A maker of CNC machine tools needs a servo motor for the feed axes of its machines. The motor drives a gearbox or screw through its shaft, reverses often and must hold a smooth cutting feed. The builder takes 20,000 a year and renegotiates the price every year, so the motor must be repeatable and free of materials whose supply swings. The builder's technicians must be able to change the position sensor with the motor still on the machine.

We wind and assemble motors. We can add one large press tool for this size, and skilled hand work is scarce.

The product is an AC servo motor with built-in position feedback and no brake.

| Need | Target or limit |
|---|---|
| Continuous torque | 5.9 N m |
| Peak torque | 53 N m for 1 s, at low speed |
| Speed, output | 2000 rpm both ways, 900 W |
| Amplifier | three phases, 126 V, 5.8 A rms mean |
| Radial load | 735 N, 46 mm ahead of the mounting face |
| Bearing life at that load and full speed | 15,000 h |
| Cogging | at most 1% of continuous torque |
| Pilot run-out to shaft | at most 0.05 mm |
| Length behind mounting face | at most 310 mm |
| Height above shaft axis | at most 105 mm |
| Mass | at most 15 kg |
| Surroundings | 5 to 40 °C, coolant mist, gearbox oil at the shaft |

Given interfaces:
- Mounting seat 130 mm square, pilot 110 h7, four M8 on a 145 mm circle.
- Shaft taper 1:10 from 16 mm, 28 mm long; M10 x 1.25; Woodruff key 5 x 6.5.
- Power receptacle MS3102A18-10P, signal receptacle MS3102A20-29P.
- Feedback: 3000 pulses a turn, index and four commutation bits, at 5 V; an overheat contact that opens when hot.

# The design

**What the axis asks of the motor**

Three cases set the sizes. Continuous torque sets the copper and magnets. The 53 N m peak sets every joint between magnets and shaft, and tries to demagnetise a cold rotor. The 735 N load sets the front bearing and the shaft's neck. With bearing centres at 17.5 and 200 mm behind the mounting face, the front bearing takes 735 × 246 / 182.5 = 991 N and the rear one 256 N.

**The core is the outer wall**

The seat allows 130 mm. A 5 mm aluminium sleeve would leave a 120 mm core. Torque follows diameter squared, so the 110 mm core would grow to about 121 mm. That still fits, but it adds a large casting and a joint that the heat must cross. I leave the sleeve out: a painted octagonal core, 126 mm across flats, is clamped between two brackets by four M5 tie bolts.

Die-cast A380 suits the brackets at 20,000 a year. Each bolt has 12 mm of thread in the rear bracket. Four 5 x 70 spring pins locate the brackets and reach 62 mm into the core, past its middle, so between them they touch and earth every sheet.

Spigots on the brackets would add their play to the run-out. Instead, the pilot, mounting face, front bearing seat and rear opening are finished after bolting, on a mandrel in the core's bore.

**Ferrite, stood on edge**

Rare-earth magnets would shorten the motor, but their price swings would come up in every yearly talk. Ferrite on the rotor's surface cannot give more than its own 0.43 T in the gap. Stood like spokes, two magnets 21.5 mm high feed each pole, 43 mm of magnet for a pole pitch of 32 mm. I estimate 1.32 mWb a pole. Over 32.2 x 109 mm that averages 0.38 T, or about 0.59 T at the crest of a sine.

There are eight poles, a rotor of 82 mm and a gap of 0.5 mm. M400-50A sheets, 0.5 mm thick, serve both sides. The rotor sheet is punched from the middle of the stator sheet, so one progressive die makes both.

**Turning smoothly past 24 slots**

With 24 slots and eight poles, cogging repeats every 15°. Two pole blocks offset by 7.5° cancel its main part for 3.4% of the flux (cos 15°). The rod holes lie 3.75° off the pole's middle, so one sheet, turned over, makes both blocks. Skewed slots would need no second block, but make it harder to draw in the coils.

**Copper**

Twelve equal coils of 26 turns, four in series a phase, are drawn in by machine. Two 0.95 mm strands give 1.42 mm², so 5.8 A is 4.1 A/mm². The torque constant comes to 1.12 N m/A cold and 1.03 with magnets at 55 °C. Hot, 5.8 × 1.03 = 6.0 N m. The peak takes 59 A, or 42 A/mm², which warms the copper by about 11 K in its one second.

**Carrying 53 N m to the shaft**

A steel shaft touching all the poles would short-circuit the magnets. The pole sheets therefore stand 3 mm clear of the shaft's waist. Eight 304 rods tie them to two 304 end plates, and only the plates grip the shaft. At 32 mm radius the peak puts 53 / 0.032 / 8 = 207 N on each rod, 11 MPa in shear even if one plate took it all. The press fits alone hold an estimated 68 N m hot at their loosest. Retaining compound adds margin.

The shaft is C45. Its 16 mm neck sees 735 × 37 = 27 N m where the fillet begins, or 68 MPa in bending.

**Bearings that can be reached**

A sealed 6205 in front is fixed. A retainer plate presses the snap ring on its outer ring against a seat in the bracket. Plate and screws lie behind a 78 mm oil seal, so all of them come out from the front. A 6203 behind floats against a 70 N wave washer, which takes up the shaft's growth.

The rear bearing could sit directly in the rear bracket, but the frame would then have to be bolted up round the rotor and could not be finished as one. A separate holder fills an 84 mm opening through which the 82 mm rotor passes.

**A position sensor that comes off whole**

A code disc straight on the motor shaft saves two bearings, but the technician would have to align bare glass on the machine. I make the encoder a closed unit with two 6800 bearings, an optical disc and its electronics.

One M4 bolt joins its hollow shaft to the motor's, through a sintered coupling with one tooth. A 0.3 mm spring plate holds the body against turning but lets it follow run-out. Its slots trim the phase by 8° each way. The sensor faces the disc across 0.5 mm.

**Keeping coolant out and leads clear**

Flat nitrile gaskets seal the receptacles. Sponge seals the moulded PBT cap, with brass limiters setting its squeeze. Power leads are tied clear of the rotor, with slack to lift the receptacle out. The signal leads loop round the encoder so that the cap lifts off before they are unplugged. A 125 °C thermostat is bonded to the rear end turns and wired to the signal receptacle. The fourth power pin earths the rear bracket.

**Order of assembly**

1. Bond the core, line and wind it, then varnish it.
2. Bolt on the brackets, finish the frame and fit the power receptacle.
3. Build and rivet the pole pack, press it on the shaft and balance it. Add the bearings and coupling.
4. Slide the rotor in from the rear; fit the snap ring and retainer from the front.
5. Add holder, oil seal and encoder. Phase it with direct current, then close the cap.

For service, four cap screws, two plugs, three phasing screws and one bolt free the encoder from the rear.

**Check against the brief**

- **Continuous torque:** to be tested. The 6.0 N m holds with magnets at 55 °C; above about 60 °C it drops under 5.9. Their temperature in 40 °C air must be calculated; if it is higher, the core needs more length or turns, which also raises the e.m.f.
- **Peak torque:** to be tested. The power contacts are rated 23 A continuous, so the amplifier must enforce the 1 s limit.
- **2000 rpm on 126 V:** missed. The e.m.f. alone is about 136 V cold and 125 V hot, before winding drop. As 126 V is given, the amplifier must advance the current, which uses up part of the 5.8 A; before release I have to work out whether 4.3 N m is left at full speed.
- **900 W:** missed on 126 V for the same reason. It needs 4.3 N m at 2000 rpm, which is within the continuous torque; heating is to be tested.
- **5.8 A mean:** not shown. The amplifier can hold the mean, but hot magnets and full speed may each need more.
- **Radial load:** not shown yet. The 68 MPa at the neck leaves out the fillet's notch effect, 66 MPa of torsion at the peak and the key seat; fatigue there has to be worked out for C45.
- **Bearing life:** met for rolling fatigue. With 25 N of rotor weight, (14,000 / 1016)³ million turns is about 21,800 h, against 15,000 h. The life of the sealed-in grease is to be tested.
- **Cogging:** estimated at 0.5%, to be tested. Ripple at rated torque, an estimated 3%, must still be tried on a cutting feed.
- **Run-out:** to be tested on finished frames.
- **Length:** met, 279 mm behind the face of 310 allowed.
- **Height:** met, 95 mm of 105.
- **Mass:** estimated at 13.6 kg, to be weighed.
- **Surroundings:** sealing to be tested. At 5 °C one peak may cost the magnets an estimated 1% of their flux for good. That would take most of the margin over 5.9 N m, so the loss over repeated cold peaks must be estimated too, and the magnets thickened if it grows.
- **Interfaces:** met; the flange reaches 130 mm over its bolt beads.
- **Feedback:** missed so far. The light sensor gives 0.2 to 2.8 V, and the main board still lacks the comparators and line driver that turn this into 5 V signals. They must be added before release, and the signals tested hot.
- **Overheat contact:** provided.
- **Sensor change on the machine:** met, though it must be phased again.
- **Supply and price:** no rare earths; not costed.

Three more points remain. The sensor board is trimmed on live signals in every encoder, which takes some of the scarce skilled work; a jig that trims it without skilled hands is still to be designed. The oil seal is a made-to-order size. The polyester slot liners hold the winding to about 130 °C, though the wire could run hotter.

design.py (build123d, millimetres) builds the pieces and their assembly, and ends with product, the parts list, where each made piece names the folder of its shop programs. Its other words: bodies: what moves as one, the first standing still; joins: how the copies of a body hold; joints: a tree, each at 0 in the pose drawn; cables: drawn only; order: each copy with the way it comes from, and how far; show: about six seconds of the product at work; stands: false if it is held, hung or bolted down; mounted: what a wall, door or bench holds; part_of: the larger machine; in_place: wound, tied or threaded where it sits; carries: the load of its use; yearly: how many are made in a year; spec: the ratings, loads, sizes and flows of such a product; drives: what moves each axis; tools: tool points with their payload; tolerances: datums, sizes and fits that matter, by piece. Part 1 of 3:

FILE: design.py
"""AC servo motor, 130 frame: 5.9 N m, 5.8 A, 126 V, 2000 rpm, eight poles, with an optical encoder under its cap.

Pieces are built with z along the shaft, toward the rear, and y up; angles are as seen from the rear.
A name that ends in _Z is a distance behind the mounting face.
"""

import functools
import math

from build123d import *


# ---- Frame
AXIS_HEIGHT = 65
FLATS = 126  # the octagon of core, brackets and cap rim
CORNER = 22.5  # angle of its first corner
CORNER_R = 1
CORE_Z, CORE_L = 42, 110
MIDDLE_Z, REAR_Z = CORE_Z + CORE_L / 2, CORE_Z + CORE_L
REAR_L = 66
BACK_Z = REAR_Z + REAR_L
TIE_R, TIE_ANGLE, TIE_HOLE, TIE_L = 64, 67.5, 5.5, 200
TIE_HEAD_HOLE, TIE_SEAT, TIE_THREAD = 9, 6.5, 35
DOWEL_D, DOWEL_L, DOWEL_IN, DOWEL_WALL = 5, 70, 8, 0.5  # spring pins, two from each end; they reach past the core's middle and earth every sheet
STOCK = 0.5  # on cast faces that are machined
BODY_DRAFT, CORE_DRAFT = 0.75, 1
ROOM_R = 60  # mouth of the hollows for the end turns
TAP_DRILL = {2: 1.6, 3: 2.5, 4: 3.3, 5: 4.2}
CLEARANCE = {3: 3.4, 4: 4.5}

# ---- Front bracket: 130 frame, pilot 110 h7, four M8 on a 145 circle
FLANGE, FLANGE_T, FLANGE_D, FLANGE_DRAFT = 127.6, 8, 165, 2.5
FRONT_PARTING = FLANGE_T / 2
FLANGE_BLEND, BLEND_END = 2.5, 67  # from its back into the four slanted flats; it runs out at this radius, short of the thick corners
PILOT_D, PILOT_H = 110, 5
MOUNT_R, MOUNT_HOLE, MOUNT_PAD_D, MOUNT_PAD_Z = 72.5, 9, 21, 9.5
BEAD_R = AXIS_HEIGHT - TIE_R * math.sin(math.radians(TIE_ANGLE))
SEAL_D, SEAL_OD, SEAL_W = 24, 78, 7
SEAL_BACK = SEAL_W - PILOT_H
FRONT_BEARING, FRONT_BEARING_Z = (25, 33.6, 52, 15), 10  # 6205 N: bore, inner ring, outside, width
SHOULDER_Z = FRONT_BEARING_Z + FRONT_BEARING[3]
SNAP_FROM, SNAP_GROOVE_D, SNAP_GROOVE_W, SNAP_D, SNAP_T = 2.46, 49.73, 1.35, 57.9, 1.12  # the outer ring's groove and snap ring, ISO 464
SNAP_SEAT_D, SNAP_SEAT_Z = 58.5, FRONT_BEARING_Z + SNAP_FROM + SNAP_T
FRONT_WEB_Z = FRONT_BEARING_Z + 0.25  # the retainer bears on the outer ring alone
FRONT_WEB_BACK, FRONT_HUB_Z, SEAT_LEAD = 14.5, 26, 0.8
RETAINER_D, RETAINER_BORE, RETAINER_T, RETAINER_R, RETAINER_PLAY = 75, 45, 2.5, 32.5, 0.2
RETAINER_Z = FRONT_BEARING_Z - RETAINER_T
RETAINER_THREAD, RETAINER_DRILLED = 10.5, 12.5  # M4

# ---- Rear bracket, from its face on the core
REAR_PARTING, REAR_DRAFT = 44, 1.5
REAR_WALL, REAR_OPENING, REAR_COLLAR = 4, 84, 11  # the rotor passes the opening
TIE_THREAD_FROM = 42
WINDOW_FROM, WINDOW_W, WINDOW_D, WINDOW_R = 54, 5, 22, 71.8  # where the tie bolts' thread runs out
POWER_SEAT, POWER_SEAT_Y, POWER_HOLE = 35, 72, 26.5
EARTH_R, EARTH_ANGLE, EARTH_BOSS = 48, 180, 52
GASKET_T, GASKET_GAP = 1, 0.8  # flat nitrile, squeezed by a fifth

# ---- Bearing holder, from the rear bracket's back
HOLDER_D, HOLDER_T, HOLDER_WEB, HOLDER_SPIGOT, HOLDER_PLAY = 106, 4, 3, 8, 0.03
HOLDER_SCREW_R = 48
REAR_BEARING, REAR_BEARING_Z = (17, 24.4, 40, 12), 194  # 6203
WAVE_OD, WAVE_ID, WAVE_T, WAVE_HIGH = 39.6, 33.2, 0.5, 1.9  # 3.55 high when free: 70 N
HOLDER_MOUTH = REAR_BEARING_Z - 0.5 - BACK_Z
HOLDER_FLOOR = REAR_BEARING_Z + REAR_BEARING[3] + WAVE_HIGH - BACK_Z
HOLDER_OPENING = 25
POST_R, POST_H, POST_D = 42.5, 11, 9
GROMMET_R, GROMMET_ANGLE, GROMMET = 31.6, 52.5, (5, 8, 12, 1.8, 1.5)  # bore, hole, flange, flange thickness, panel
GROMMET_SEAT, GROMMET_SINK = 13, HOLDER_WEB - GROMMET[4]

# ---- Stator
SHEET_T = 0.5
SHEETS = round(CORE_L / SHEET_T)
BORE_D, SLOTS, TOOTH_W = 83, 24, 4.8
SLOT_MOUTH, SLOT_TOP, SLOT_BOTTOM = 2.6, 42.6, 55.5
SLOT_PITCH = 360 / SLOTS
SLOT_SIN, SLOT_COS = math.sin(math.radians(SLOT_PITCH / 2)), math.cos(math.radians(SLOT_PITCH / 2))
SLOT_CENTRE = (SLOT_BOTTOM + TOOTH_W / 2) / (1 + SLOT_SIN)  # of the slot's round bottom
SLOT_R = SLOT_BOTTOM - SLOT_CENTRE
LINER_T, LINER_OUT = 0.25, 3
WEDGE_T, WEDGE_R, WEDGE_LEG = 0.35, 0.5, 3.4  # inner radius of its folds; the legs lap the liner by 3
LINER_L = CORE_L + 2 * LINER_OUT
LINER_LEG = 7.9  # straight flank
COILS, COIL_SPAN = SLOTS // 2, 3 * SLOT_PITCH
TURN_R, TURN_LAYER, TURN_PART, TURN_RISE = 49.8, 6.4, 0.3, 20  # end turns: radius between their layers, a layer's depth, room for the separator, height of the knuckle's centre
TURN_TOP = TURN_RISE + TURN_LAYER + TURN_PART / 2
SEPARATOR_FROM, SEPARATOR_W = 9, 10
LACING_T, LACING_W, LACING_FROM, LACING_TO = 0.3, 2, 1.5, 18
THERMOSTAT_D, THERMOSTAT_H, THERMOSTAT_ANGLE = 9, 4, 22.5

# ---- Rotor
POLES, ROTOR_D, CROWN_R, ROTOR_SHEET_BORE = 8, 82, 23, 32
STAGGER = SLOT_PITCH / 2  # between the two pole blocks; with the crown it leaves 0.5% of cogging and 3% of ripple at the rated torque
BLOCK_SHEETS = SHEETS // 2
MAGNET_H, MAGNET_T, MAGNET_L, MAGNET_FROM, MAGNET_MOUTH = 21.5, 12, 54.5, 16.9, 10.4
MAGNET_PLAY = 0.3  # across and under each magnet, for its tolerance of 0.1 and the glue
ROD_D, ROD_R, ROD_HEAD, ROD_HEAD_H, ROD_LEAD = 5, 32, 7.5, 2, 0.5  # h9 wire; it slides into the plates' H7 holes, and riveting swells it tight
SHEET_ROD_HOLE = 5.1  # the rods slide through the sheets, and epoxy fills the play
PLATE_D, PLATE_T, PLATE_LEAD = 80, 6, 0.5
PLATE_BORE, REAR_PLATE_BORE, PLATE_PRESS = 27, 25, 0.04  # H6/s5; each plate has a short seat of its own; both go on cold, in one stroke
BALANCE_D, BALANCE_DEPTH, BALANCE_R = 6, 3.5, 34  # balanced to G2.5 in both plates; each hole takes 30 g mm, and their places differ from rotor to rotor
ROD_GRIP = CORE_L + 2 * PLATE_T

# ---- Shaft: taper 1:10 from 16, M10 x 1.25, Woodruff key 5 x 6.5 to ISO 3912
TIP_Z, TIP_D, TIP_PITCH, TIP_THREAD = -58, 10, 1.25, 9.5
TAPER_Z, TAPER_L, TAPER_D, TAPER = -46, 28, 16, 0.1
NECK_Z, NECK_R = -5.5, 3.5
KEY_W, KEY_H, KEY_D, KEY_TOP = 5, 6.5, 16, 9.3
KEY_Z, KEY_ANGLE = -31, 255
JOURNAL_Z, JOURNAL_FIT = 6, 0.01  # k5
CLIP_T, CLIP_GROOVE, CLIP_SLOT = 1.2, 23.9, 1.3  # DIN 471
SHOULDER_D, WAIST_D, TAIL_D = 31, 26, 22
STUB_D, STUB_L, STUB_PRESS = 12, 9.5, 0.01  # a light fit that centres the sintered coupling; the encoder's bolt clamps it
STUB_THREAD, STUB_DRILLED = 11, 14  # M4
CENTRE_HOLE = 3.5
# Two parallel keys to DIN 6885 lie in one line: one clocks the poles, the other the encoder's coupling
FEATHER_W, FEATHER_IN, FEATHER_HUB, FEATHER_PLAY, FEATHER_ANGLE = 4, 2.5, 1.8, 0.04, 90
PACK_KEY_L, COUPLING_KEY_L = 12, 8
PACK_KEY_Z = CORE_Z - PLATE_T + 0.5 + PACK_KEY_L / 2

# ---- Encoder, from the front of its housing
SPRING_T, SPRING_RING, SPRING_PAD, SPRING_SWING = 0.3, 24.5, 11, 16
SPRING_LEG, SPRING_LEG_R, SPRING_LEG_FROM, SPRING_LEG_TO, SPRING_BLEND = 3, 31, 52, -10, 1.2  # angles from the leg's post
SPRING_SCREW_R, SPRING_SCREW_ANGLE = 20.5, CORNER - 60
ENCODER_Z = BACK_Z + POST_H + SPRING_T
ENCODER_BEARING = (10, 12.9, 19, 5)  # 6800
ENCODER_BEARINGS = (-4, 4)
SPINDLE_STEP = 2  # ahead of it the journal is k5; behind it the rear bearing and the hub slide
HOUSING_D, HOUSING_FROM, HOUSING_TO, GLUE_GAP = 71, 3, 6, 0.02
HOUSING_HUB_D, HOUSING_HUB_FROM, HOUSING_HUB_TO, HOUSING_SHOULDER_D = 26, -4.5, 9.5, 16.6
BOARD_T, BOARD_D, BOARD_HOLE = 1.6, 74, 10
SENSOR_AT, SENSOR_BOARD, SENSOR_SIZE = (0, -22.5), 7.4, (6, 8.7, 2.5)
SENSOR_SCREWS, SENSOR_HOLE = ((-18.5, -24.5), (18.5, -24.5)), 2.5  # outside the disc, with room to trim the reticle on live signals
SENSOR_BOARD_W, SENSOR_BOARD_R, SENSOR_BOARD_EDGE = 45, 34.5, -15
LINK_AT = (-10, -29)
DISC_D, DISC_BORE, DISC_T, DISC_SEAT = 54, 14, 1.1, 12
HUB_D, HUB_NOSE_D, HUB_END = 20, 12.5, 15
SPINDLE_FLAT, HUB_FLAT, DISC_PLAY = 4.2, 6.1, 0.1  # the flats lie over the tooth's groove, and the disc's index over them
SPINDLE_COLLAR, SPINDLE_COLLAR_T, SPINDLE_SPIGOT, SPINDLE_END = -7.5, 2.5, 4, 15.2
COUPLING_D, COUPLING_L, TOOTH_B, TOOTH_FROM, TOOTH_H, TOOTH_PLAY = 20, 14, 4, 7, 2, 0.2
COUPLING_KEYWAY_R = 0.4
GROOVE_FLOOR = TOOTH_FROM - 0.5
COUPLING_Z = ENCODER_Z + SPINDLE_COLLAR - COUPLING_L
COUPLING_KEY_Z = COUPLING_Z + 0.5 + COUPLING_KEY_L / 2
RING_TOP, RING_WALL, RING_LAP, RING_PLAY = 23.5, 1.6, 2, 0.15
RING_SCREW_R, RING_SCREW_ANGLE = 32, 90
EMITTER_SEAT, EMITTER_PITCH = 22, 2.54
SIGNAL_SOCKET_AT, SIGNAL_SOCKET_PINS, HEAT_SOCKET_AT, SOCKET_PITCH = (0, 20), 9, (21, 18), 2
SOCKET_H, SOCKET_DEPTH, PLUG_H = 6, {1: 4.5, 2: 5}, 8.5  # JST PH and PHD

# ---- Socket under the main board
PIN_SOCKET_P = 1.27  # pitch of the contacts and of the rows
PIN_SOCKET_N = 6  # contacts in a row
PIN_SOCKET_ROWS = 2  # rows
PIN_SOCKET_L = PIN_SOCKET_N * PIN_SOCKET_P  # length of the strip
PIN_SOCKET_WIDE = 3.4  # width of the strip
PIN_SOCKET_HIGH = 4.3  # height above the board
PIN_SOCKET_SLOT = 0.6  # side of each square opening
PIN_SOCKET_DEEP = 4  # depth that a pin enters
PIN_SOCKET_TAIL = 2.3  # board pin below the strip
PIN_SOCKET_LEG = 0.4  # width of the board pin

# ---- Cap, from its rim
CAP_GASKET_T, CAP_GAP = 1.5, 1  # closed-cell nitrile sponge, squeezed by a third
CAP_Z = BACK_Z + CAP_GAP
CAP_L, CAP_RIM, CAP_FLATS, CAP_DRAFT, CAP_CORNER_R = 58, 6.5, 105, 1.7, 3
CAP_WALL, CAP_END_WALL = 2.5, 2
CAP_SCREW_R, CAP_SCREW_SEAT, CAP_SCREW_POCKET = 62.5, 2, 8.2
LIMITER_BORE, LIMITER_D, LIMITER_HOLE, LIMITER_HEAD, LIMITER_HEAD_T = 4.2, 6, 5.9, 7.6, 0.5  # they take the screws' force and set the gasket's squeeze
SIGNAL_AT, SIGNAL_SEAT, SIGNAL_SEAT_Y, SIGNAL_HOLE = 26, 36, 66.2, 30.5
ACCESS_PLUG = (19, 25, 31, 2, CAP_END_WALL)  # over the encoder's bolt

# ---- Receptacles to MIL-DTL-5015: flange, hole pitch, thread, rear barrel
POWER = (35, 27, 28.6, 25.4)  # shell 18, 1 1/8-18 UNEF
SIGNAL = (38, 29.4, 31.8, 28.6)  # shell 20, 1 1/4-18 UNEF
SHELL_FLANGE_T, SHELL_H, SHELL_BACK, SHELL_WALL, CUP_END = 3.2, 19, 9, 2, 15
POWER_PINS = [(x, y) for x in (-3.2, 3.2) for y in (-3.2, 3.2)]  # insert 18-10
SIGNAL_PINS = [(r * math.cos(2 * math.pi * k / n), r * math.sin(2 * math.pi * k / n)) for r, n in ((8.6, 11), (4.3, 5), (0, 1)) for k in range(n)]  # insert 20-29

# ---- Labels, blank: across, along, middle
LABEL_T = 0.2
RATING_LABEL, WARNING_LABEL, SERIAL_LABEL, ENCODER_LABEL = (50, 46, 118.5), (42, 7, 146.5), (40, 7, 85), (7, 24, 253)
ENCODER_LABEL_OFF = 12


# ---- Helpers
def polar(r, angle):
    return r * math.cos(math.radians(angle)), r * math.sin(math.radians(angle))


def circle_of(r, first, count):
    return [polar(r, first + 360 * k / count) for k in range(count)]


def square_of(pitch):
    return [(i * pitch / 2, j * pitch / 2) for i, j in ((1, 1), (-1, 1), (-1, -1), (1, -1))]


def rise(length, angle):
    return length * math.tan(math.radians(angle))


def outline(corners, plane=Plane.XY):
    """A face through corners (u, v), or (u, v, radius) where they are rounded."""
    with BuildSketch() as face:
        Polygon(*[c[:2] for c in corners], align=None)
        for c in corners:
            if len(c) == 3:
                fillet(face.vertices().sort_by_distance((c[0], c[1], 0))[0], c[2])
    return plane * face.sketch


def section(corners):
    """Half a section for turning about z, from corners (r, z)."""
    return outline(corners, Plane.XZ)


def octagon(flats, z=0, radius=CORNER_R):
    with BuildSketch(Plane.XY.offset(z)) as face:
        RegularPolygon(flats / 2, 8, major_radius=False, rotation=CORNER)
        fillet(face.vertices(), radius)
    return face.sketch


def drafted(face, amount, angle):
    """The face drawn along z from its parting, narrowing by the draft; toward the front if the amount is negative."""
    with BuildPart() as half:
        extrude(face, amount=abs(amount), taper=angle)
        if amount < 0:
            mirror(about=Plane.XY.offset(face.bounding_box().min.Z), mode=Mode.REPLACE)
    return half.part


def drilling(*steps):
    """A blind hole down from z = 0 in steps (diameter, depth); it ends in the drill's point."""
    corners, top = [(0, 0)], 0
    for d, depth in steps:
        corners += [(d / 2, -top), (d / 2, -depth)]
        top = depth
    with BuildPart() as hole:
        revolve(section([*corners, (0, -top - rise(d / 2, 20))]), Axis.Z)
    return hole.part


def flatted(d, flat):
    """A circle with a flat toward +x."""
    with BuildSketch() as face:
        Circle(d / 2)
        with Locations((flat, 0)):
            Rectangle(d, d, align=(Align.MIN, Align.CENTER), mode=Mode.SUBTRACT)
    return face.sketch


def keyway(bore, corner=0):
    """A hub's way for the parallel key."""
    with BuildSketch() as face:
        with PolarLocations(0, 1, FEATHER_ANGLE):
            Rectangle(bore / 2 + FEATHER_HUB, FEATHER_W + FEATHER_PLAY, align=(Align.MIN, Align.CENTER))
        if corner:
            fillet(face.vertices(), corner)
    return face.sketch


def key_floor(d, z):
    """The floor of a parallel key's seat in a shaft; its x runs along the shaft."""
    return Plane(origin=(*polar(d / 2 - FEATHER_IN, FEATHER_ANGLE), z), x_dir=(0, 0, 1), z_dir=(*polar(1, FEATHER_ANGLE), 0))


def rearward(points, z):
    """Places at z for holes and screws that go in from the front."""
    return [Location((x, y, z), (180, 0, 0)) for x, y in points]


def forward(points, z):
    return [Location((x, y, z)) for x, y in points]


def on_top(y, z):
    """A face on top of the motor: its z points up, its y to the front."""
    return Plane(origin=(0, y, z), x_dir=(1, 0, 0), z_dir=(0, 1, 0))


LOW = (Align.CENTER, Align.CENTER, Align.MIN)
HIGH = (Align.CENTER, Align.CENTER, Align.MAX)
TIES = circle_of(TIE_R, TIE_ANGLE, 4)
STACK_PINS = circle_of(TIE_R, CORNER, 4)
FRONT_DOWELS, REAR_DOWELS = STACK_PINS[::2], STACK_PINS[1::2]
MOUNTS = circle_of(MOUNT_R, 45, 4)
RETAINER_SCREWS = circle_of(RETAINER_R, 45, 4)
HOLDER_SCREWS = circle_of(HOLDER_SCREW_R, TIE_ANGLE, 4)
CAP_SCREWS = circle_of(CAP_SCREW_R, CORNER, 4)
WINDOWS = circle_of(WINDOW_R, TIE_ANGLE, 4)
POSTS = circle_of(POST_R, CORNER, 3)
SPRING_SCREWS = circle_of(SPRING_SCREW_R, SPRING_SCREW_ANGLE, 3)
RING_SCREWS = circle_of(RING_SCREW_R, RING_SCREW_ANGLE, 3)
RODS = circle_of(ROD_R, 180 / POLES, POLES)
SHEET_RODS = circle_of(ROD_R, 180 / POLES + STAGGER / 2, POLES)  # off the pole's middle: the rear block is turned over, and the rods stay straight
BALANCE_SPOTS = circle_of(BALANCE_R, 0, POLES)
FRONT_BALANCE, REAR_BALANCE = BALANCE_SPOTS[5:7], BALANCE_SPOTS[6:8]
EARTH_AT = polar(EARTH_R, EARTH_ANGLE)
GROMMET_AT = polar(GROMMET_R, GROMMET_ANGLE)


def pin_grid(at, columns, rows, pitch):
    return [(at[0] + (i - (columns - 1) / 2) * pitch, at[1] + ((rows - 1) / 2 - j) * pitch) for i in range(columns) for j in range(rows)]


# ---- Frame
def flange_blend():
    """The cove along the foot of a flat that faces +x."""
    wall = FLATS / 2 + rise(CORE_Z - FLANGE_T - FLANGE_BLEND, BODY_DRAFT)
    with BuildPart() as blend:
        with BuildSketch(Plane.XZ):
            with Locations((wall + FLANGE_BLEND, FLANGE_T + FLANGE_BLEND)):
                Rectangle(FLANGE_BLEND + 1, FLANGE_BLEND + 1.5, align=(Align.MAX, Align.MAX))
                Circle(FLANGE_BLEND, mode=Mode.SUBTRACT)
        extrude(amount=FLATS / 5, both=True)
        with Locations((0, 0, FLANGE_T)):
            Cone(BLEND_END + 3, BLEND_END - 3, 6, mode=Mode.INTERSECT)
    return blend.part


@functools.cache
def front_casting():
    """The front bracket as it leaves the die."""
    web, web_back, hub, floor = FRONT_WEB_Z - STOCK, FRONT_WEB_BACK, FRONT_HUB_Z, SNAP_SEAT_Z - STOCK
    seal, seat, pocket, recess = SEAL_OD / 2, FRONT_BEARING[2] / 2, (RETAINER_D + RETAINER_PLAY) / 2, SNAP_SEAT_D / 2
    with BuildPart() as casting:
        with BuildSketch(Plane.XY.offset(FRONT_PARTING), mode=Mode.PRIVATE) as flange:
            Rectangle(FLANGE, FLANGE)
            Circle(FLANGE_D / 2 + 0.8, mode=Mode.INTERSECT)
            fillet(flange.vertices(), 2.5)
        add(drafted(flange.sketch, FLANGE_T - FRONT_PARTING, FLANGE_DRAFT))
        fillet(casting.faces().sort_by(Axis.Z)[-1].edges(), 1.2)
        add(drafted(flange.sketch, -FRONT_PARTING - STOCK, FLANGE_DRAFT))
        with Locations(*forward(TIES, FRONT_PARTING)):  # beads round the tie bolts' heads
            Cone(BEAD_R, BEAD_R - 0.3, FLANGE_T - FRONT_PARTING - 0.2, align=LOW)
            Cone(BEAD_R - 0.3, BEAD_R, FRONT_PARTING + STOCK, align=HIGH)
        sleeve = FRONT_PARTING + 1
        add(drafted(octagon(FLATS + 2 * rise(CORE_Z - sleeve, BODY_DRAFT), sleeve, CORNER_R + 0.5), CORE_Z + STOCK - sleeve, BODY_DRAFT))
        with PolarLocations(0, 4, 45):
            add(flange_blend())
        with Locations(*forward(MOUNTS, sleeve)):
            Cone(MOUNT_PAD_D / 2, MOUNT_PAD_D / 2 - 0.3, MOUNT_PAD_Z - sleeve, align=LOW)  # pads under the mounting bolts
        with Locations((0, 0, -STOCK)):
            Cone(PILOT_D / 2 + 0.4, PILOT_D / 2 + 0.7, PILOT_H, align=HIGH)
        # room for the oil seal, the retainer and the snap ring
        revolve(section([(0, -PILOT_H - STOCK), (seal - 0.3, -PILOT_H - STOCK), (seal - 0.7, SEAL_BACK - STOCK, 0.8), (pocket - 0.3, SEAL_BACK - STOCK), (pocket - 0.7, web, 0.8),
                         (recess - 0.3, web), (recess - 0.6, floor, 0.8), (0, floor)]), Axis.Z, mode=Mode.SUBTRACT)
        # bearing hub and the hollow for the end turns
        revolve(section([(0, floor), (seat - 0.9, floor), (seat - 0.3, hub), (seat + 4, hub), (seat + 4.7, web_back, 1.5),
                         (seal + 2.5, web_back, 2), (seal + 3.1, 1, 1.5), (PILOT_D / 2 - 4, 1, 2), (PILOT_D / 2 - 1, FRONT_PARTING, 2),
                         (ROOM_R - rise(CORE_Z - FRONT_PARTING, CORE_DRAFT), FRONT_PARTING, 1.5), (ROOM_R, CORE_Z + STOCK), (0, CORE_Z + STOCK)]), Axis.Z, mode=Mode.SUBTRACT)
        with Locations(*forward(RETAINER_SCREWS, web_back)):
            Cone(4.4, 3.8, hub - web_back, align=LOW)  # bosses for the retainer's screws
        with PolarLocations(ROOM_R + 1.5, 4, TIE_ANGLE):
            Cone(5, 4.4, TIE_SEAT + 2.5, align=LOW)  # walls behind the tie bolts' heads
        with BuildSketch():
            with PolarLocations((seal + ROOM_R) / 2 + 1, 8, CORNER):
                Rectangle(ROOM_R - seal, 3.6)  # ribs
        extrude(amount=FLANGE_T - 0.5, taper=3)
        with Locations(*forward(MOUNTS, FRONT_PARTING)):  # cored from both sides
            Cone(MOUNT_HOLE / 2 - 0.8, MOUNT_HOLE / 2 - 0.3, MOUNT_PAD_Z - FRONT_PARTING, align=LOW, mode=Mode.SUBTRACT)
            Cone(MOUNT_HOLE / 2 - 0.4, MOUNT_HOLE / 2 - 0.8, FRONT_PARTING + STOCK, align=HIGH, mode=Mode.SUBTRACT)
        with Locations(*forward(TIES, -STOCK)):
            Cone(TIE_HEAD_HOLE / 2 - 0.3, TIE_HEAD_HOLE / 2 - 0.7, TIE_SEAT, align=LOW, mode=Mode.SUBTRACT)
    return casting.part


def front_bore():
    """Corners (r, z) from the seal's shoulder to the end of the bearing seat."""
    pocket, recess, seat = (RETAINER_D + RETAINER_PLAY) / 2, SNAP_SEAT_D / 2, FRONT_BEARING[2] / 2
    return [(pocket + 0.3, SEAL_BACK), (pocket, SEAL_BACK + 0.3), (pocket, FRONT_WEB_Z), (recess, FRONT_WEB_Z), (recess, SNAP_SEAT_Z), (seat, SNAP_SEAT_Z), (seat, FRONT_HUB_Z - SEAT_LEAD)]


def make_front_bracket():
    pilot, seal, seat = PILOT_D / 2, SEAL_OD / 2, FRONT_BEARING[2] / 2
    with BuildPart() as bracket:
        add(front_casting())
        # Turned from the front in one chucking once the frame is bolted, true to the core's bore: pilot, mounting face and seal bore
        revolve(section([(0, -PILOT_H - 1), (0, SEAL_BACK), (seal, SEAL_BACK), (seal, 0.8 - PILOT_H), (seal + 0.3, -PILOT_H), (pilot - 0.8, -PILOT_H), (pilot, 0.8 - PILOT_H), (pilot, 0),
                         (FLANGE_D / 2 - 0.5, 0), (FLANGE_D / 2, 0.5), (FLANGE_D / 2, MOUNT_PAD_Z + 1), (FLANGE, MOUNT_PAD_Z + 1), (FLANGE, -PILOT_H - 1)]), Axis.Z, mode=Mode.SUBTRACT)
        # the retainer's pilot, the snap ring's seat and the bearing seat H7, with its lead-in at the rear
        revolve(section([(0, SEAL_BACK), *front_bore(), (seat + SEAT_LEAD, FRONT_HUB_Z), (0, FRONT_HUB_Z)]), Axis.Z, mode=Mode.SUBTRACT)
        split(bisect_by=Plane.XY.offset(CORE_Z), keep=Keep.BOTTOM)
        with Locations(*rearward(MOUNTS, 0)):
            CounterSinkHole(MOUNT_HOLE / 2, MOUNT_HOLE / 2 + 0.5, counter_sink_angle=90)
        with Locations(*rearward(TIES, 0)):
            CounterBoreHole(TIE_HOLE / 2, TIE_HEAD_HOLE / 2, TIE_SEAT)
        with Locations(*rearward(RETAINER_SCREWS, FRONT_WEB_Z)):
            add(drilling((4, RETAINER_THREAD), (TAP_DRILL[4], RETAINER_DRILLED)), mode=Mode.SUBTRACT)
        with Locations(*forward(FRONT_DOWELS, CORE_Z)):
            add(drilling((DOWEL_D, DOWEL_IN + 1)), mode=Mode.SUBTRACT)
    return bracket.part


def power_core():
    with BuildPart() as core:
        Cone(POWER_HOLE / 2 - 0.6, POWER_HOLE / 2 + 0.3, 17, align=HIGH)
    return core.part


@functools.cache
def rear_casting():
    """The rear bracket as it leaves the die."""
    wall, collar, opening = REAR_L - REAR_WALL, REAR_L - REAR_COLLAR, REAR_OPENING / 2
    widest = octagon(FLATS + 2 * rise(REAR_PARTING, BODY_DRAFT), REAR_PARTING, CORNER_R + 0.6)
    half, foot = POWER_SEAT / 2, FLATS / 2 - 2
    with BuildPart() as casting:
        add(drafted(widest, -REAR_PARTING - STOCK, BODY_DRAFT))
        add(drafted(widest, REAR_L + STOCK - REAR_PARTING, REAR_DRAFT))
        # seat of the power receptacle, drafted both ways from the parting
        extrude(outline([(half + 0.3, 0), (half, half, 3), (-half, half, 3), (-half - 0.3, 0), (-half, -half, 3), (half, -half, 3)], on_top(foot, REAR_PARTING)), amount=POWER_SEAT_Y + STOCK - foot, dir=(0, 1, 0))
        fillet([e for e in casting.edges(Select.NEW) if e.center().Y > foot + 1 and e.bounding_box().size.Y < 1], 1.5)
        # hollow for the end turns and leads, with the collar of the opening
        revolve(section([(0, -STOCK), (ROOM_R, -STOCK), (ROOM_R - rise(wall, CORE_DRAFT), wall, 2), (opening + 3.8, wall, 1.5), (opening + 3.4, collar, 1), (opening - 0.8, collar),
                         (opening - 0.3, REAR_L + STOCK), (0, REAR_L + STOCK)]), Axis.Z, mode=Mode.SUBTRACT)
        with Locations(*forward(HOLDER_SCREWS, wall)):
            Cone(4, 4.3, wall - collar - 0.5, align=HIGH)  # bosses for the holder's screws
        with Locations((*EARTH_AT, wall)):
            Cone(4.1, 4.5, wall - EARTH_BOSS, align=HIGH)  # boss for the earth terminal
        with Locations(on_top(POWER_SEAT_Y + STOCK, REAR_PARTING)):
            add(power_core(), mode=Mode.SUBTRACT)
    return casting.part


def make_rear_bracket():
    opening = REAR_OPENING / 2
    with BuildPart() as bracket:
        add(rear_casting())
        split(bisect_by=Plane.XY, keep=Keep.TOP)
        # turned once the frame is bolted, true to the core's bore: back face and the opening H7
        revolve(section([(0, REAR_L - REAR_COLLAR - 1), (opening, REAR_L - REAR_COLLAR - 1), (opening, REAR_L - 0.5), (opening + 0.5, REAR_L), (FLATS, REAR_L), (FLATS, REAR_L + 1), (0, REAR_L + 1)]), Axis.Z, mode=Mode.SUBTRACT)
        with Locations(on_top(POWER_SEAT_Y, REAR_PARTING)):
            Box(2 * POWER_SEAT, 2 * POWER_SEAT, 1, align=LOW, mode=Mode.SUBTRACT)
            with Locations(*square_of(POWER[1])):
                add(drilling((3, 7), (TAP_DRILL[3], 8.5)), mode=Mode.SUBTRACT)
        with Locations(*forward(WINDOWS, WINDOW_FROM)):
            Cylinder(WINDOW_D / 2, WINDOW_W, align=LOW, mode=Mode.SUBTRACT)
        with Locations(*rearward(TIES, 0)):
            add(drilling((TIE_HOLE, TIE_THREAD_FROM), (5, WINDOW_FROM + 1)), mode=Mode.SUBTRACT)
        with Locations(*rearward(REAR_DOWELS, 0)):
            add(drilling((DOWEL_D, DOWEL_IN + 1)), mode=Mode.SUBTRACT)
        with Locations(*forward(CAP_SCREWS, REAR_L)):
            add(drilling((4, 10), (TAP_DRILL[4], 12)), mode=Mode.SUBTRACT)
        with Locations(*HOLDER_SCREWS, EARTH_AT):
            Hole(2)  # M4
    return bracket.part


@functools.cache
def holder_casting():
    """The rear bearing's holder as it leaves the die."""
    rim, spigot, seat, opening = HOLDER_D / 2, REAR_OPENING / 2, REAR_BEARING[2] / 2, HOLDER_OPENING / 2
    web, floor = HOLDER_T - HOLDER_WEB, HOLDER_FLOOR + HOLDER_WEB
    with BuildPart() as casting:
        revolve(section([(opening + 0.2, floor), (opening, HOLDER_FLOOR - STOCK), (seat - 0.9, HOLDER_FLOOR - STOCK, 0.8), (seat - 0.3, HOLDER_MOUTH - STOCK), (seat + 3.8, HOLDER_MOUTH - STOCK, 1),
                         (seat + 4.8, web, 1), (spigot - 3.6, web, 1), (spigot - 3.1, -HOLDER_SPIGOT - STOCK), (spigot + 0.3, -HOLDER_SPIGOT - STOCK), (spigot + 0.6, -STOCK, 0.8),
                         (rim + 0.3, -STOCK), (rim + STOCK, HOLDER_T), (seat + 0.8, HOLDER_T, 1.5), (seat + 0.2, floor, 1.5)]), Axis.Z)
        with Locations(*forward(POSTS, HOLDER_T)):
            Cone(POST_D / 2 + 0.3, POST_D / 2 - 0.1, POST_H + STOCK - HOLDER_T, align=LOW)  # posts for the encoder
        fillet([e for e in casting.edges().filter_by_position(Axis.Z, HOLDER_T - 0.01, HOLDER_T + 0.01) if e.radius < POST_D], 0.8)
    return casting.part


def make_bearing_holder():
    spigot, seat = (REAR_OPENING - HOLDER_PLAY) / 2, REAR_BEARING[2] / 2
    with BuildPart() as holder:
        add(holder_casting())
        # bearing seat G7, spigot and flange, turned in one chucking
        revolve(section([(0, HOLDER_FLOOR), (seat + 0.01, HOLDER_FLOOR), (seat + 0.01, HOLDER_MOUTH + 0.5), (seat + 0.51, HOLDER_MOUTH), (seat + 8, HOLDER_MOUTH), (seat + 8, -HOLDER_SPIGOT),
                         (spigot - 0.6, -HOLDER_SPIGOT), (spigot, 0.6 - HOLDER_SPIGOT), (spigot, 0), (HOLDER_D, 0), (HOLDER_D, HOLDER_MOUTH - 1), (0, HOLDER_MOUTH - 1)]), Axis.Z, mode=Mode.SUBTRACT)
        with Locations((0, 0, POST_H)):
            Cylinder(HOLDER_D / 2, POST_H - HOLDER_MOUTH, align=HIGH, mode=Mode.INTERSECT)  # rim and posts, turned first
        with Locations(*HOLDER_SCREWS):
            Hole(CLEARANCE[4] / 2)
        with Locations((*GROMMET_AT, HOLDER_T)):
            CounterBoreHole(GROMMET[1] / 2, GROMMET_SEAT / 2, GROMMET_SINK)
        with Locations(*forward(POSTS, POST_H)):
            add(drilling((4, 8.2), (TAP_DRILL[4], 9.4)), mode=Mode.SUBTRACT)
    return holder.part


def make_bearing_retainer():
    with BuildPart() as retainer:  # lies in its pilot behind the oil seal, and presses the bearing's snap ring onto its seat
        with BuildSketch():
            Circle(RETAINER_D / 2)
            Circle(RETAINER_BORE / 2, mode=Mode.SUBTRACT)
        extrude(amount=RETAINER_T)
        with Locations(*RETAINER_SCREWS):
            Hole(CLEARANCE[4] / 2)
    return retainer.part


# ---- Stator
def flank(x, inset=0):
    """Half the width of a slot along +x, inside linings that are inset thick."""
    return (x * SLOT_SIN - TOOTH_W / 2 - inset) / SLOT_COS


def slot_corners():
    """A slot along +x, between parallel teeth."""
    side = [(BORE_D / 2 - 1.5, SLOT_MOUTH / 2), (SLOT_TOP, SLOT_MOUTH / 2), (SLOT_TOP, flank(SLOT_TOP), 0.25), (SLOT_BOTTOM, flank(SLOT_BOTTOM), SLOT_R - 0.01)]
    return [(c[0], -c[1], *c[2:]) for c in side] + side[::-1]


def make_stator_sheet():
    with BuildPart() as sheet:
        with BuildSketch():
            add(octagon(FLATS))
            Circle(BORE_D / 2, mode=Mode.SUBTRACT)
            with PolarLocations(0, SLOTS):
                add(outline(slot_corners()), mode=Mode.SUBTRACT)
            with Locations(*TIES):
                Circle(TIE_HOLE / 2, mode=Mode.SUBTRACT)
            with Locations(*STACK_PINS):
                Circle(DOWEL_D / 2, mode=Mode.SUBTRACT)  # for the stacking pins, and then the dowels
        extrude(amount=SHEET_T)
    return sheet.part


def make_slot_liner():
    """Polyester film, formed about the middle of the slot's bottom."""
    middle, turn = SLOT_R - LINER_T / 2, 90 + SLOT_PITCH / 2
    x, y = polar(middle, turn)
    tip = (x - LINER_LEG * SLOT_COS, y - LINER_LEG * SLOT_SIN)
    with BuildPart() as liner:
        with BuildSketch():
            with BuildLine():
                Line(tip, (x, y))
                ThreePointArc((x, y), (middle, 0), (x, -y))
                Line((x, -y), (tip[0], -tip[1]))
            trace(line_width=LINER_T)
        extrude(amount=LINER_L)
    return liner.part


def wedge_corners():
    """A channel that shuts the slot's mouth; its legs lie inside the liner's."""
    inner, tip = LINER_T + WEDGE_T, SLOT_TOP + WEDGE_LEG
    side = [(SLOT_TOP, flank(SLOT_TOP, LINER_T), WEDGE_R + WEDGE_T), (tip, flank(tip, LINER_T)),
            (tip + WEDGE_T * SLOT_SIN, flank(tip + WEDGE_T * SLOT_SIN, inner)), (SLOT_TOP + WEDGE_T, flank(SLOT_TOP + WEDGE_T, inner), WEDGE_R)]
    return [(c[0] - SLOT_TOP, *c[1:]) for c in side + [(c[0], -c[1], *c[2:]) for c in side[::-1]]]


def make_slot_wedge():
    with BuildPart() as wedge:
        extrude(outline(wedge_corners()), amount=LINER_L, dir=(0, 0, 1))
    return wedge.part


def bundle(radius, z, angle, depth, inner, outer, lean=0):
    """A section of a coil: its middle, its depth, its width at either edge, and how far it has leaned over the knuckle."""
    points = []
    for k in range(16):
        c, s = polar(1, 22.5 * k)
        u, v = math.copysign(abs(c) ** 0.7, c), math.copysign(abs(s) ** 0.7, s)
        dr, dz = polar(u * depth / 2, lean)
        r = radius + dr
        across = v * (inner + outer + (outer - inner) * (r - radius) / (depth / 2)) / 4
        points.append(Vector(*polar(r, angle + math.degrees(across / r)), z + dz))
    return Wire([Edge.make_spline(points, periodic=True, parameters=list(range(17)))])


def make_coil():
    """Lies in two slots; each end climbs in the outer layer, crosses at the knuckle and comes down in the inner one."""
    top, bottom = SLOT_TOP + WEDGE_T + 0.05, SLOT_BOTTOM - LINER_T - 0.4
    slot = ((top + bottom) / 2, bottom - top, 5.6, 8.2)
    off, face, apex = (TURN_LAYER + TURN_PART) / 2, CORE_L / 2, COIL_SPAN / 2
    climb = [(8.5, 2, 10), (12, 8.5, 14), (15.5, 15.5, 14), (TURN_RISE, apex - 2, 11)]  # height, angle, width
    with BuildPart() as end:
        for way, start, lean in ((1, 0, 0), (-1, COIL_SPAN, 180)):
            in_slot = lambda z: bundle(slot[0], z, start, *slot[1:], lean)
            add(Solid.make_loft([in_slot(0), in_slot(face + LINER_OUT + 0.2)], ruled=True))
            add(Solid.make_loft([in_slot(face + LINER_OUT + 0.2), *[bundle(TURN_R + way * off, face + z, start + way * a, TURN_LAYER, w, w, lean) for z, a, w in climb]], ruled=True))
        add(Solid.make_loft([bundle(TURN_R + polar(off, lean)[0], face + TURN_RISE + polar(off, lean)[1], apex - polar(2, lean)[0], TURN_LAYER, 11, 11, lean) for lean in range(0, 181, 30)]))
        mirror(about=Plane.XY)
    return end.part


def make_phase_separator():
    with BuildPart() as separator:
        Cylinder(TURN_R + TURN_PART / 2, SEPARATOR_W, align=LOW)
        Hole(TURN_R - TURN_PART / 2)
    return separator.part


def make_lacing():
    """One loop of tape round the crossing of two coils."""
    depth, height = 2 * TURN_LAYER + TURN_PART, LACING_TO - LACING_FROM + 2
    with BuildPart() as loop:
        with BuildSketch(Plane.XZ):
            with Locations((TURN_R, LACING_FROM + height / 2)):
                RectangleRounded(depth + 2 * LACING_T, height + 2 * LACING_T, 3 + LACING_T)
                RectangleRounded(depth, height, 3, mode=Mode.SUBTRACT)
        extrude(amount=LACING_W / 2, both=True)
    return loop.part


def make_thermostat():
    with BuildPart() as thermostat:
        Cylinder(THERMOSTAT_D / 2, THERMOSTAT_H, align=LOW)
        fillet(thermostat.edges().filter_by(GeomType.CIRCLE), 0.8)
    return thermostat.part


# ---- Rotor
def magnet_slot_corners():
    """A magnet's slot along +x, open between the lips of its two poles."""
    half, low, high = (MAGNET_T + MAGNET_PLAY) / 2, MAGNET_FROM - MAGNET_PLAY, MAGNET_FROM + MAGNET_H
    side = [(low, half, 0.25), (high, half, 0.25), (high, MAGNET_MOUTH / 2), (ROTOR_D / 2 - 0.5, MAGNET_MOUTH / 2)]
    return [(c[0], -c[1], *c[2:]) for c in side] + side[::-1]


def crowned_rim():
    """Eight arcs that fall away toward the magnets, so that the gap's field is nearly a sine."""
    half, off = 180 / POLES, ROTOR_D / 2 - CROWN_R
    x, y = polar(off, half)
    valley = x + math.sqrt(CROWN_R**2 - y**2)
    with BuildSketch() as rim:
        with BuildLine():
            for k in range(POLES):
                ThreePointArc(polar(valley, 2 * k * half), polar(ROTOR_D / 2, (2 * k + 1) * half), polar(valley, (2 * k + 2) * half))
        make_face()
    return rim.sketch


def make_rotor_sheet():
    with BuildPart() as sheet:  # eight poles, hung together by a thin ring that saturates and stands clear of the shaft
        with BuildSketch():
            add(crowned_rim())
            Circle(ROTOR_SHEET_BORE / 2, mode=Mode.SUBTRACT)
            with PolarLocations(0, POLES):
                add(outline(magnet_slot_corners()), mode=Mode.SUBTRACT)
            with Locations(*SHEET_RODS):
                Circle(SHEET_ROD_HOLE / 2, mode=Mode.SUBTRACT)
        extrude(amount=SHEET_T)
    return sheet.part


def make_magnet():
    with BuildPart() as magnet:  # a high-coercivity grade that bears the peak current; magnetised across its thickness before it goes in, like poles facing
        Box(MAGNET_H, MAGNET_T, MAGNET_L, align=(Align.MIN, Align.CENTER, Align.MIN))
        chamfer(magnet.edges().filter_by(Axis.Z), 0.3)
    return magnet.part


def plate_disc(bore):
    """Non-magnetic; its bore and rod holes are cut in one set-up."""
    with BuildPart() as plate:
        revolve(section([(bore / 2 + PLATE_LEAD, 0), (PLATE_D / 2, 0), (PLATE_D / 2, PLATE_T), (bore / 2, PLATE_T), (bore / 2, PLATE_LEAD)]), Axis.Z)
        with Locations(*RODS):
            Hole(ROD_D / 2)
    return plate.part


def make_end_plate():
    with BuildPart() as plate:
        add(plate_disc(PLATE_BORE))
        extrude(keyway(PLATE_BORE), amount=PLATE_T, mode=Mode.SUBTRACT)
        with Locations(*rearward(FRONT_BALANCE, 0)):
            add(drilling((BALANCE_D, BALANCE_DEPTH)), mode=Mode.SUBTRACT)
    return plate.part


def make_rear_end_plate():
    with BuildPart() as plate:
        add(plate_disc(REAR_PLATE_BORE))
        with Locations(*forward(REAR_BALANCE, PLATE_T)):
            add(drilling((BALANCE_D, BALANCE_DEPTH)), mode=Mode.SUBTRACT)
    return plate.part


def make_rotor_rod():
    with BuildPart() as rod:  # bonded in both pole blocks, and riveted over both plates
        Cylinder(ROD_D / 2, ROD_GRIP, align=LOW)
        with Locations((0, 0, -ROD_HEAD_H), (0, 0, ROD_GRIP)):
            Cylinder(ROD_HEAD / 2, ROD_HEAD_H, align=LOW)
    return rod.part


def shaft_front():
    """Corners (r, z) from the tip to the shoulder."""
    small, journal = TAPER_D / 2 - TAPER * TAPER_L / 2, (FRONT_BEARING[0] + JOURNAL_FIT) / 2
    return [(TIP_D / 2 - 1, TIP_Z), (TIP_D / 2, TIP_Z + 1), (TIP_D / 2, TAPER_Z), (small - 0.3, TAPER_Z), (small + 0.3 * TAPER / 2, TAPER_Z + 0.3), (TAPER_D / 2, TAPER_Z + TAPER_L),
            (TAPER_D / 2, NECK_Z, NECK_R), (SEAL_D / 2 - 0.4, NECK_Z), (SEAL_D / 2, NECK_Z + 1.1), (SEAL_D / 2, JOURNAL_Z - 1), (journal, JOURNAL_Z),
            (journal, SHOULDER_Z), (SHOULDER_D / 2, SHOULDER_Z)]


def shaft_rear():
    """Corners (r, z) from the rear end to the shoulder."""
    seat, rear_seat = (PLATE_BORE + PLATE_PRESS) / 2, (REAR_PLATE_BORE + PLATE_PRESS) / 2
    journal, stub = (REAR_BEARING[0] + JOURNAL_FIT) / 2, (STUB_D + STUB_PRESS) / 2
    end, pack = COUPLING_Z + STUB_L, REAR_Z + PLATE_T
    return [(stub - 0.5, end), (stub, end - 0.5), (stub, COUPLING_Z), (journal - 0.5, COUPLING_Z), (journal, COUPLING_Z - 0.5), (journal, REAR_BEARING_Z), (TAIL_D / 2, REAR_BEARING_Z),
            (TAIL_D / 2, pack + 3), (rear_seat, pack), (rear_seat, REAR_Z - 1), (WAIST_D / 2, REAR_Z - 2),
            (WAIST_D / 2, CORE_Z + 2), (seat, CORE_Z), (seat, CORE_Z - PLATE_T), (SHOULDER_D / 2, CORE_Z - PLATE_T)]


KEY_CENTRE = KEY_TOP - KEY_H + KEY_D / 2
FEATHERS = ((PLATE_BORE, PACK_KEY_Z, PACK_KEY_L), (STUB_D, COUPLING_KEY_Z, COUPLING_KEY_L))  # shaft, middle, length


def make_shaft():
    end = COUPLING_Z + STUB_L
    with BuildPart() as shaft:
        revolve(section([(0, TIP_Z + CENTRE_HOLE / 2 / rise(1, 30)), (CENTRE_HOLE / 2, TIP_Z), *shaft_front(), *shaft_rear()[::-1], (0, end)]), Axis.Z)
        groove = FRONT_BEARING_Z - CLIP_SLOT
        revolve(section([(CLIP_GROOVE / 2, groove), (SHOULDER_D / 2, groove), (SHOULDER_D / 2, FRONT_BEARING_Z), (CLIP_GROOVE / 2, FRONT_BEARING_Z)]), Axis.Z, mode=Mode.SUBTRACT)
        with Locations((0, 0, end)):
            add(drilling((4, STUB_THREAD), (TAP_DRILL[4], STUB_DRILLED)), mode=Mode.SUBTRACT)  # for the encoder's bolt
            Cone(0, 2.5, 2.5 / rise(1, 30), align=HIGH, mode=Mode.SUBTRACT)  # centre
        with Locations((KEY_CENTRE, 0, KEY_Z)):
            Cylinder(KEY_D / 2, KEY_W, rotation=(90, 0, 0), mode=Mode.SUBTRACT)  # key seat
        for diameter, z, length in FEATHERS:
            with BuildSketch(key_floor(diameter, z)):
                SlotOverall(length, FEATHER_W)
            extrude(amount=FEATHER_W, mode=Mode.SUBTRACT)
    return shaft.part


def make_key():
    with BuildPart() as key:
        Cylinder(KEY_D / 2, KEY_W, rotation=(90, 0, 0))
        split(bisect_by=Plane.YZ.offset(KEY_H - KEY_D / 2), keep=Keep.BOTTOM)
    return key.part


def make_parallel_key(length):
    with BuildPart() as key:  # DIN 6885 A
        with BuildSketch():
            SlotOverall(length, FEATHER_W)
        extrude(amount=FEATHER_W)
        chamfer(key.faces().filter_by(Plane.XY).edges(), 0.2)
    return key.part


# ---- Encoder
def make_coupling():
    rim, bore = COUPLING_D / 2, STUB_D / 2
    with BuildPart() as coupling:
        revolve(section([(bore + 0.4, 0), (rim, 0), (rim, COUPLING_L), (bore + 0.4, COUPLING_L), (bore, COUPLING_L - 0.4), (bore, 0.4)]), Axis.Z)
        with BuildSketch(Plane.XY.offset(COUPLING_L)):
            with Locations((TOOTH_FROM, 0)):
                Rectangle(rim, TOOTH_B - TOOTH_PLAY, align=(Align.MIN, Align.CENTER))
            Circle(rim, mode=Mode.INTERSECT)
        extrude(amount=TOOTH_H)  # with the two keys, the tooth sets the encoder's shaft to the poles
        extrude(keyway(STUB_D, COUPLING_KEYWAY_R), amount=COUPLING_L, mode=Mode.SUBTRACT)
    return coupling.part


def spindle_corners():
    """Corners (r, z) of the encoder's shaft from front to rear."""
    spigot, journal, front = STUB_D / 2 - 0.01, (ENCODER_BEARING[0] + JOURNAL_FIT) / 2, SPINDLE_COLLAR - SPINDLE_SPIGOT
    back, sliding = SPINDLE_COLLAR + SPINDLE_COLLAR_T, (ENCODER_BEARING[0] - GLUE_GAP) / 2
    return [(spigot - 0.4, front), (spigot, front + 0.4), (spigot, SPINDLE_COLLAR), (COUPLING_D / 2, SPINDLE_COLLAR), (COUPLING_D / 2, back), (HUB_NOSE_D / 2, back),
            (HUB_NOSE_D / 2, ENCODER_BEARINGS[0]), (journal, ENCODER_BEARINGS[0]), (journal, SPINDLE_STEP - 0.5), (sliding, SPINDLE_STEP),
            (sliding, SPINDLE_END - 0.4), (sliding - 0.4, SPINDLE_END)]


HUB_FROM = ENCODER_BEARINGS[1] + ENCODER_BEARING[3]
HUB_BORE = ENCODER_BEARING[0]
HUB_BORE_FLAT, FLAT_FROM = SPINDLE_FLAT + 0.05, HUB_FROM - 0.3


def make_encoder_shaft():
    with BuildPart() as spindle:
        revolve(section([(0, SPINDLE_COLLAR - SPINDLE_SPIGOT), *spindle_corners(), (0, SPINDLE_END)]), Axis.Z)
        Hole(CLEARANCE[4] / 2)
        with Locations((GROOVE_FLOOR, 0, SPINDLE_COLLAR)):
            Box(COUPLING_D, TOOTH_B, SPINDLE_COLLAR_T, align=(Align.MIN, Align.CENTER, Align.MIN), mode=Mode.SUBTRACT)  # groove for the coupling's tooth
        with Locations((SPINDLE_FLAT, 0, FLAT_FROM)):
            Box(HUB_BORE, HUB_BORE, SPINDLE_END, align=(Align.MIN, Align.CENTER, Align.MIN), mode=Mode.SUBTRACT)  # flat for the hub
    return spindle.part


def hub_corners():
    """Corners (r, z) of the disc's hub from front to rear."""
    spigot = DISC_BORE / 2 - DISC_PLAY  # the disc is centred on its tracks before the glue sets
    return [(HUB_NOSE_D / 2, HUB_FROM), (HUB_NOSE_D / 2, HUB_FROM + 1), (HUB_D / 2, HUB_FROM + 1), (HUB_D / 2, DISC_SEAT), (spigot, DISC_SEAT), (spigot, HUB_END - 0.4), (spigot - 0.4, HUB_END)]

def make_disc_hub():
    with BuildPart() as hub:
        revolve(section([(0, HUB_FROM + HUB_BORE / 2 + 0.3), (HUB_BORE / 2 + 0.3, HUB_FROM), *hub_corners(), (0, HUB_END)]), Axis.Z)
        extrude(flatted(HUB_BORE, HUB_BORE_FLAT), amount=HUB_END, mode=Mode.SUBTRACT)
        with Locations((HUB_FLAT, 0, DISC_SEAT)):
            Box(HUB_D, HUB_D, HUB_END, align=(Align.MIN, Align.CENTER, Align.MIN), mode=Mode.SUBTRACT)  # flat for the disc
    return hub.part


def make_code_disc():
    with BuildPart() as disc:
        Cylinder(DISC_D / 2, DISC_T, align=LOW)
        extrude(flatted(DISC_BORE, HUB_FLAT + DISC_PLAY), amount=DISC_T, mode=Mode.SUBTRACT)
    return disc.part


@functools.cache
def housing_casting():
    """The encoder's housing as it leaves the die."""
    rim, hub, seat, shoulder = HOUSING_D / 2, HOUSING_HUB_D / 2, ENCODER_BEARING[2] / 2, HOUSING_SHOULDER_D / 2
    front, back = ENCODER_BEARINGS[0] + ENCODER_BEARING[3] - STOCK, ENCODER_BEARINGS[1] + STOCK
    with BuildPart() as casting:
        revolve(section([(seat - 0.3, HOUSING_HUB_FROM), (hub + 0.3, HOUSING_HUB_FROM), (hub + 0.6, HOUSING_FROM, 1), (rim + STOCK, HOUSING_FROM), (rim + 0.3, HOUSING_TO), (hub + 0.2, HOUSING_TO, 1),
                         (hub - 0.1, HOUSING_HUB_TO), (seat - 0.3, HOUSING_HUB_TO), (seat - 0.7, back), (shoulder - 0.3, back), (shoulder - 0.6, front), (seat - 0.7, front)]), Axis.Z)
        with Locations(*forward(SPRING_SCREWS + RING_SCREWS, HOUSING_FROM)):
            Cone(3, 3.3, HOUSING_FROM, align=HIGH)
        with Locations(*forward(SENSOR_SCREWS, HOUSING_TO)):
            Cone(2.7, 2.5, SENSOR_BOARD + STOCK - HOUSING_TO, align=LOW)
    return casting.part


def housing_bore():
    """Corners (r, z) of the two seats that the bearings are bonded in, from front to rear."""
    seat, shoulder, front = (ENCODER_BEARING[2] + GLUE_GAP) / 2, HOUSING_SHOULDER_D / 2, ENCODER_BEARINGS[0] + ENCODER_BEARING[3]
    return [(seat + 0.4, HOUSING_HUB_FROM), (seat, HOUSING_HUB_FROM + 0.4), (seat, front), (shoulder, front), (shoulder, ENCODER_BEARINGS[1]), (seat, ENCODER_BEARINGS[1]),
            (seat, HOUSING_HUB_TO - 0.4), (seat + 0.4, HOUSING_HUB_TO)]


def make_encoder_housing():
    hub = HOUSING_HUB_D / 2
    with BuildPart() as housing:
        add(housing_casting())
        Cylinder(HOUSING_D / 2, 2 * HOUSING_HUB_TO, mode=Mode.INTERSECT)  # pilot for the dust ring
        revolve(section([(0, HOUSING_HUB_FROM), *housing_bore(), (0, HOUSING_HUB_TO)]), Axis.Z, mode=Mode.SUBTRACT)
        revolve(section([(hub - 0.4, HOUSING_HUB_FROM), (hub + 2, HOUSING_HUB_FROM), (hub + 2, 0), (hub, 0), (hub, HOUSING_HUB_FROM + 0.4)]), Axis.Z, mode=Mode.SUBTRACT)  # pilot for the spring plate
        with Locations(*forward(SENSOR_SCREWS, SENSOR_BOARD)):
            Cylinder(3, 1, align=LOW, mode=Mode.SUBTRACT)  # faced with the rear seat: they set the gap of 0.5 under the disc
        with Locations(*SPRING_SCREWS, *RING_SCREWS):
            Hole(1.5)  # M3
        with Locations(*SENSOR_SCREWS):
            Hole(1)  # M2
    return housing.part


def arc_slot(r, first, last, width):
    with BuildSketch() as slot:
        SlotArc(Edge.make_circle(r, Plane.XY, first, last), width)
    return slot.sketch


def spring_plate_outline():
    with BuildSketch() as leg:  # out from the ring, round it, and out again to a post on +x
        add(arc_slot(SPRING_LEG_R, SPRING_LEG_TO, SPRING_LEG_FROM, SPRING_LEG))
        add(arc_slot(POST_R, -SPRING_SWING / 2, SPRING_SWING / 2, SPRING_PAD))
        for angle, end in ((SPRING_LEG_FROM, SPRING_SCREW_R), (SPRING_LEG_TO, POST_R)):
            with PolarLocations((SPRING_LEG_R + end) / 2, 1, angle):
                Rectangle(abs(end - SPRING_LEG_R), SPRING_LEG)
    with BuildSketch() as flat:
        Circle(SPRING_RING)
        with PolarLocations(0, 3, CORNER):
            add(leg.sketch)
        edges = flat.face().outer_wire().order_edges()
        corners = [a @ 1 for a, b in zip(edges, edges[1:] + edges[:1]) if (a % 1).get_angle(b % 0) > 5]
        fillet([flat.vertices().sort_by_distance(corner)[0] for corner in corners], SPRING_BLEND)
    return flat.sketch


def spring_plate_slots():
    with BuildSketch() as slots:
        with PolarLocations(0, 3, CORNER):
            add(arc_slot(POST_R, -SPRING_SWING / 2, SPRING_SWING / 2, CLEARANCE[4] + 0.2))
    return slots.sketch


def make_spring_plate():
    """Its curved legs follow the shaft's run-out at 0.7 kN/mm and hold 1100 N m/rad in turning.
    Keys, tooth and flats bring the disc within 4 degrees of the poles; the slots trim 8 each way."""
    with BuildPart() as plate:
        with BuildSketch():
            add(spring_plate_outline())
            add(spring_plate_slots(), mode=Mode.SUBTRACT)
            Circle(HOUSING_HUB_D / 2 + 0.1, mode=Mode.SUBTRACT)
            with Locations(*SPRING_SCREWS):
                Circle(CLEARANCE[3] / 2, mode=Mode.SUBTRACT)
        extrude(amount=SPRING_T)
    return plate.part


RING_FOOT = HOUSING_TO - RING_LAP
SHELF_FROM = EMITTER_SEAT - 2


def make_dust_ring():
    """Shuts the disc in, carries the main board and holds the emitter over the sensor; it parts at the emitter's shelf."""
    inner = HOUSING_D / 2 + RING_PLAY
    outer, lean = inner + RING_WALL, rise(SHELF_FROM - RING_FOOT, 0.7)
    with BuildPart() as ring:
        revolve(section([(inner, RING_FOOT), (outer - 0.1, RING_FOOT), (outer + lean - 0.1, SHELF_FROM), (outer + lean - 0.2, RING_TOP), (inner - lean + 0.1, RING_TOP), (inner - lean, SHELF_FROM)]), Axis.Z)
        with BuildSketch(Plane.XY.offset(SHELF_FROM), mode=Mode.PRIVATE) as bosses:
            with Locations(*RING_SCREWS):
                Circle(3.3)
            with PolarLocations((RING_SCREW_R + inner) / 2 + 1.4, 3, RING_SCREW_ANGLE):
                Rectangle(3, 5)
        add(drafted(bosses.sketch, HOUSING_TO - SHELF_FROM, 0.7))
        add(drafted(bosses.sketch, RING_TOP - SHELF_FROM, 1))
        with BuildSketch(Plane.XY.offset(SHELF_FROM)):
            SlotCenterPoint((0, (SENSOR_AT[1] - outer) / 2), SENSOR_AT, 10)
            Circle(inner + 0.5, mode=Mode.INTERSECT)
        extrude(amount=EMITTER_SEAT - SHELF_FROM)
        with Locations((*SENSOR_AT, SHELF_FROM)):
            Cylinder(2.65, EMITTER_SEAT - SHELF_FROM, align=LOW, mode=Mode.SUBTRACT)
        with Locations(*forward(RING_SCREWS, SHELF_FROM)):
            Cone(1.9, 1.75, SHELF_FROM - HOUSING_TO, align=HIGH, mode=Mode.SUBTRACT)
            Cone(1.75, 1.85, RING_TOP - SHELF_FROM, align=LOW, mode=Mode.SUBTRACT)
    return ring.part


LINK_PINS = pin_grid(LINK_AT, PIN_SOCKET_N, PIN_SOCKET_ROWS, PIN_SOCKET_P)


def sensor_board_outline():
    with BuildSketch() as flat:
        Circle(SENSOR_BOARD_R)
        with Locations((0, SENSOR_BOARD_EDGE)):
            Rectangle(SENSOR_BOARD_W, SENSOR_BOARD_R, align=(Align.CENTER, Align.MAX), mode=Mode.INTERSECT)
    return flat.sketch


def make_sensor_board():
    with BuildPart() as board:
        extrude(sensor_board_outline(), amount=BOARD_T)
        with Locations(*SENSOR_SCREWS):
            Hole(SENSOR_HOLE / 2)
        with Locations(*LINK_PINS):
            Hole(0.325)
    return board.part


def main_board_outline():
    with BuildSketch() as flat:
        Circle(BOARD_D / 2)
        Circle(BOARD_HOLE / 2, mode=Mode.SUBTRACT)  # the encoder's bolt passes
    return flat.sketch


def make_main_board():
    with BuildPart() as board:
        extrude(main_board_outline(), amount=BOARD_T)
        with Locations(*RING_SCREWS):
            Hole(1.6)
        with Locations(*LINK_PINS):
            Hole(0.325)
        with Locations(*pin_grid(SENSOR_AT, 2, 1, EMITTER_PITCH)):
            Hole(0.45)
        with Locations(*pin_grid(SIGNAL_SOCKET_AT, SIGNAL_SOCKET_PINS, 2, SOCKET_PITCH), *pin_grid(HEAT_SOCKET_AT, 2, 1, SOCKET_PITCH)):
            Hole(0.375)
    return board.part


def make_light_sensor():
    with BuildPart() as sensor:
        Box(3.9, SENSOR_SIZE[1], SENSOR_SIZE[2], align=LOW)
        with GridLocations(1, 1.27, 1, 7):
            Box(SENSOR_SIZE[0], 0.4, 0.4, align=LOW)
    return sensor.part


def make_emitter():
    with BuildPart() as emitter:  # lens toward -z, flange on z = 0
        revolve(section([(0, 1), (2.9, 1), (2.9, 0), (2.5, 0), (2.5, -7.6, 2.4), (0, -7.6)]), Axis.Z)
        with Locations(*forward(pin_grid((0, 0), 2, 1, EMITTER_PITCH), 1)):
            Box(0.5, 0.5, 3.5, align=LOW)
    return emitter.part
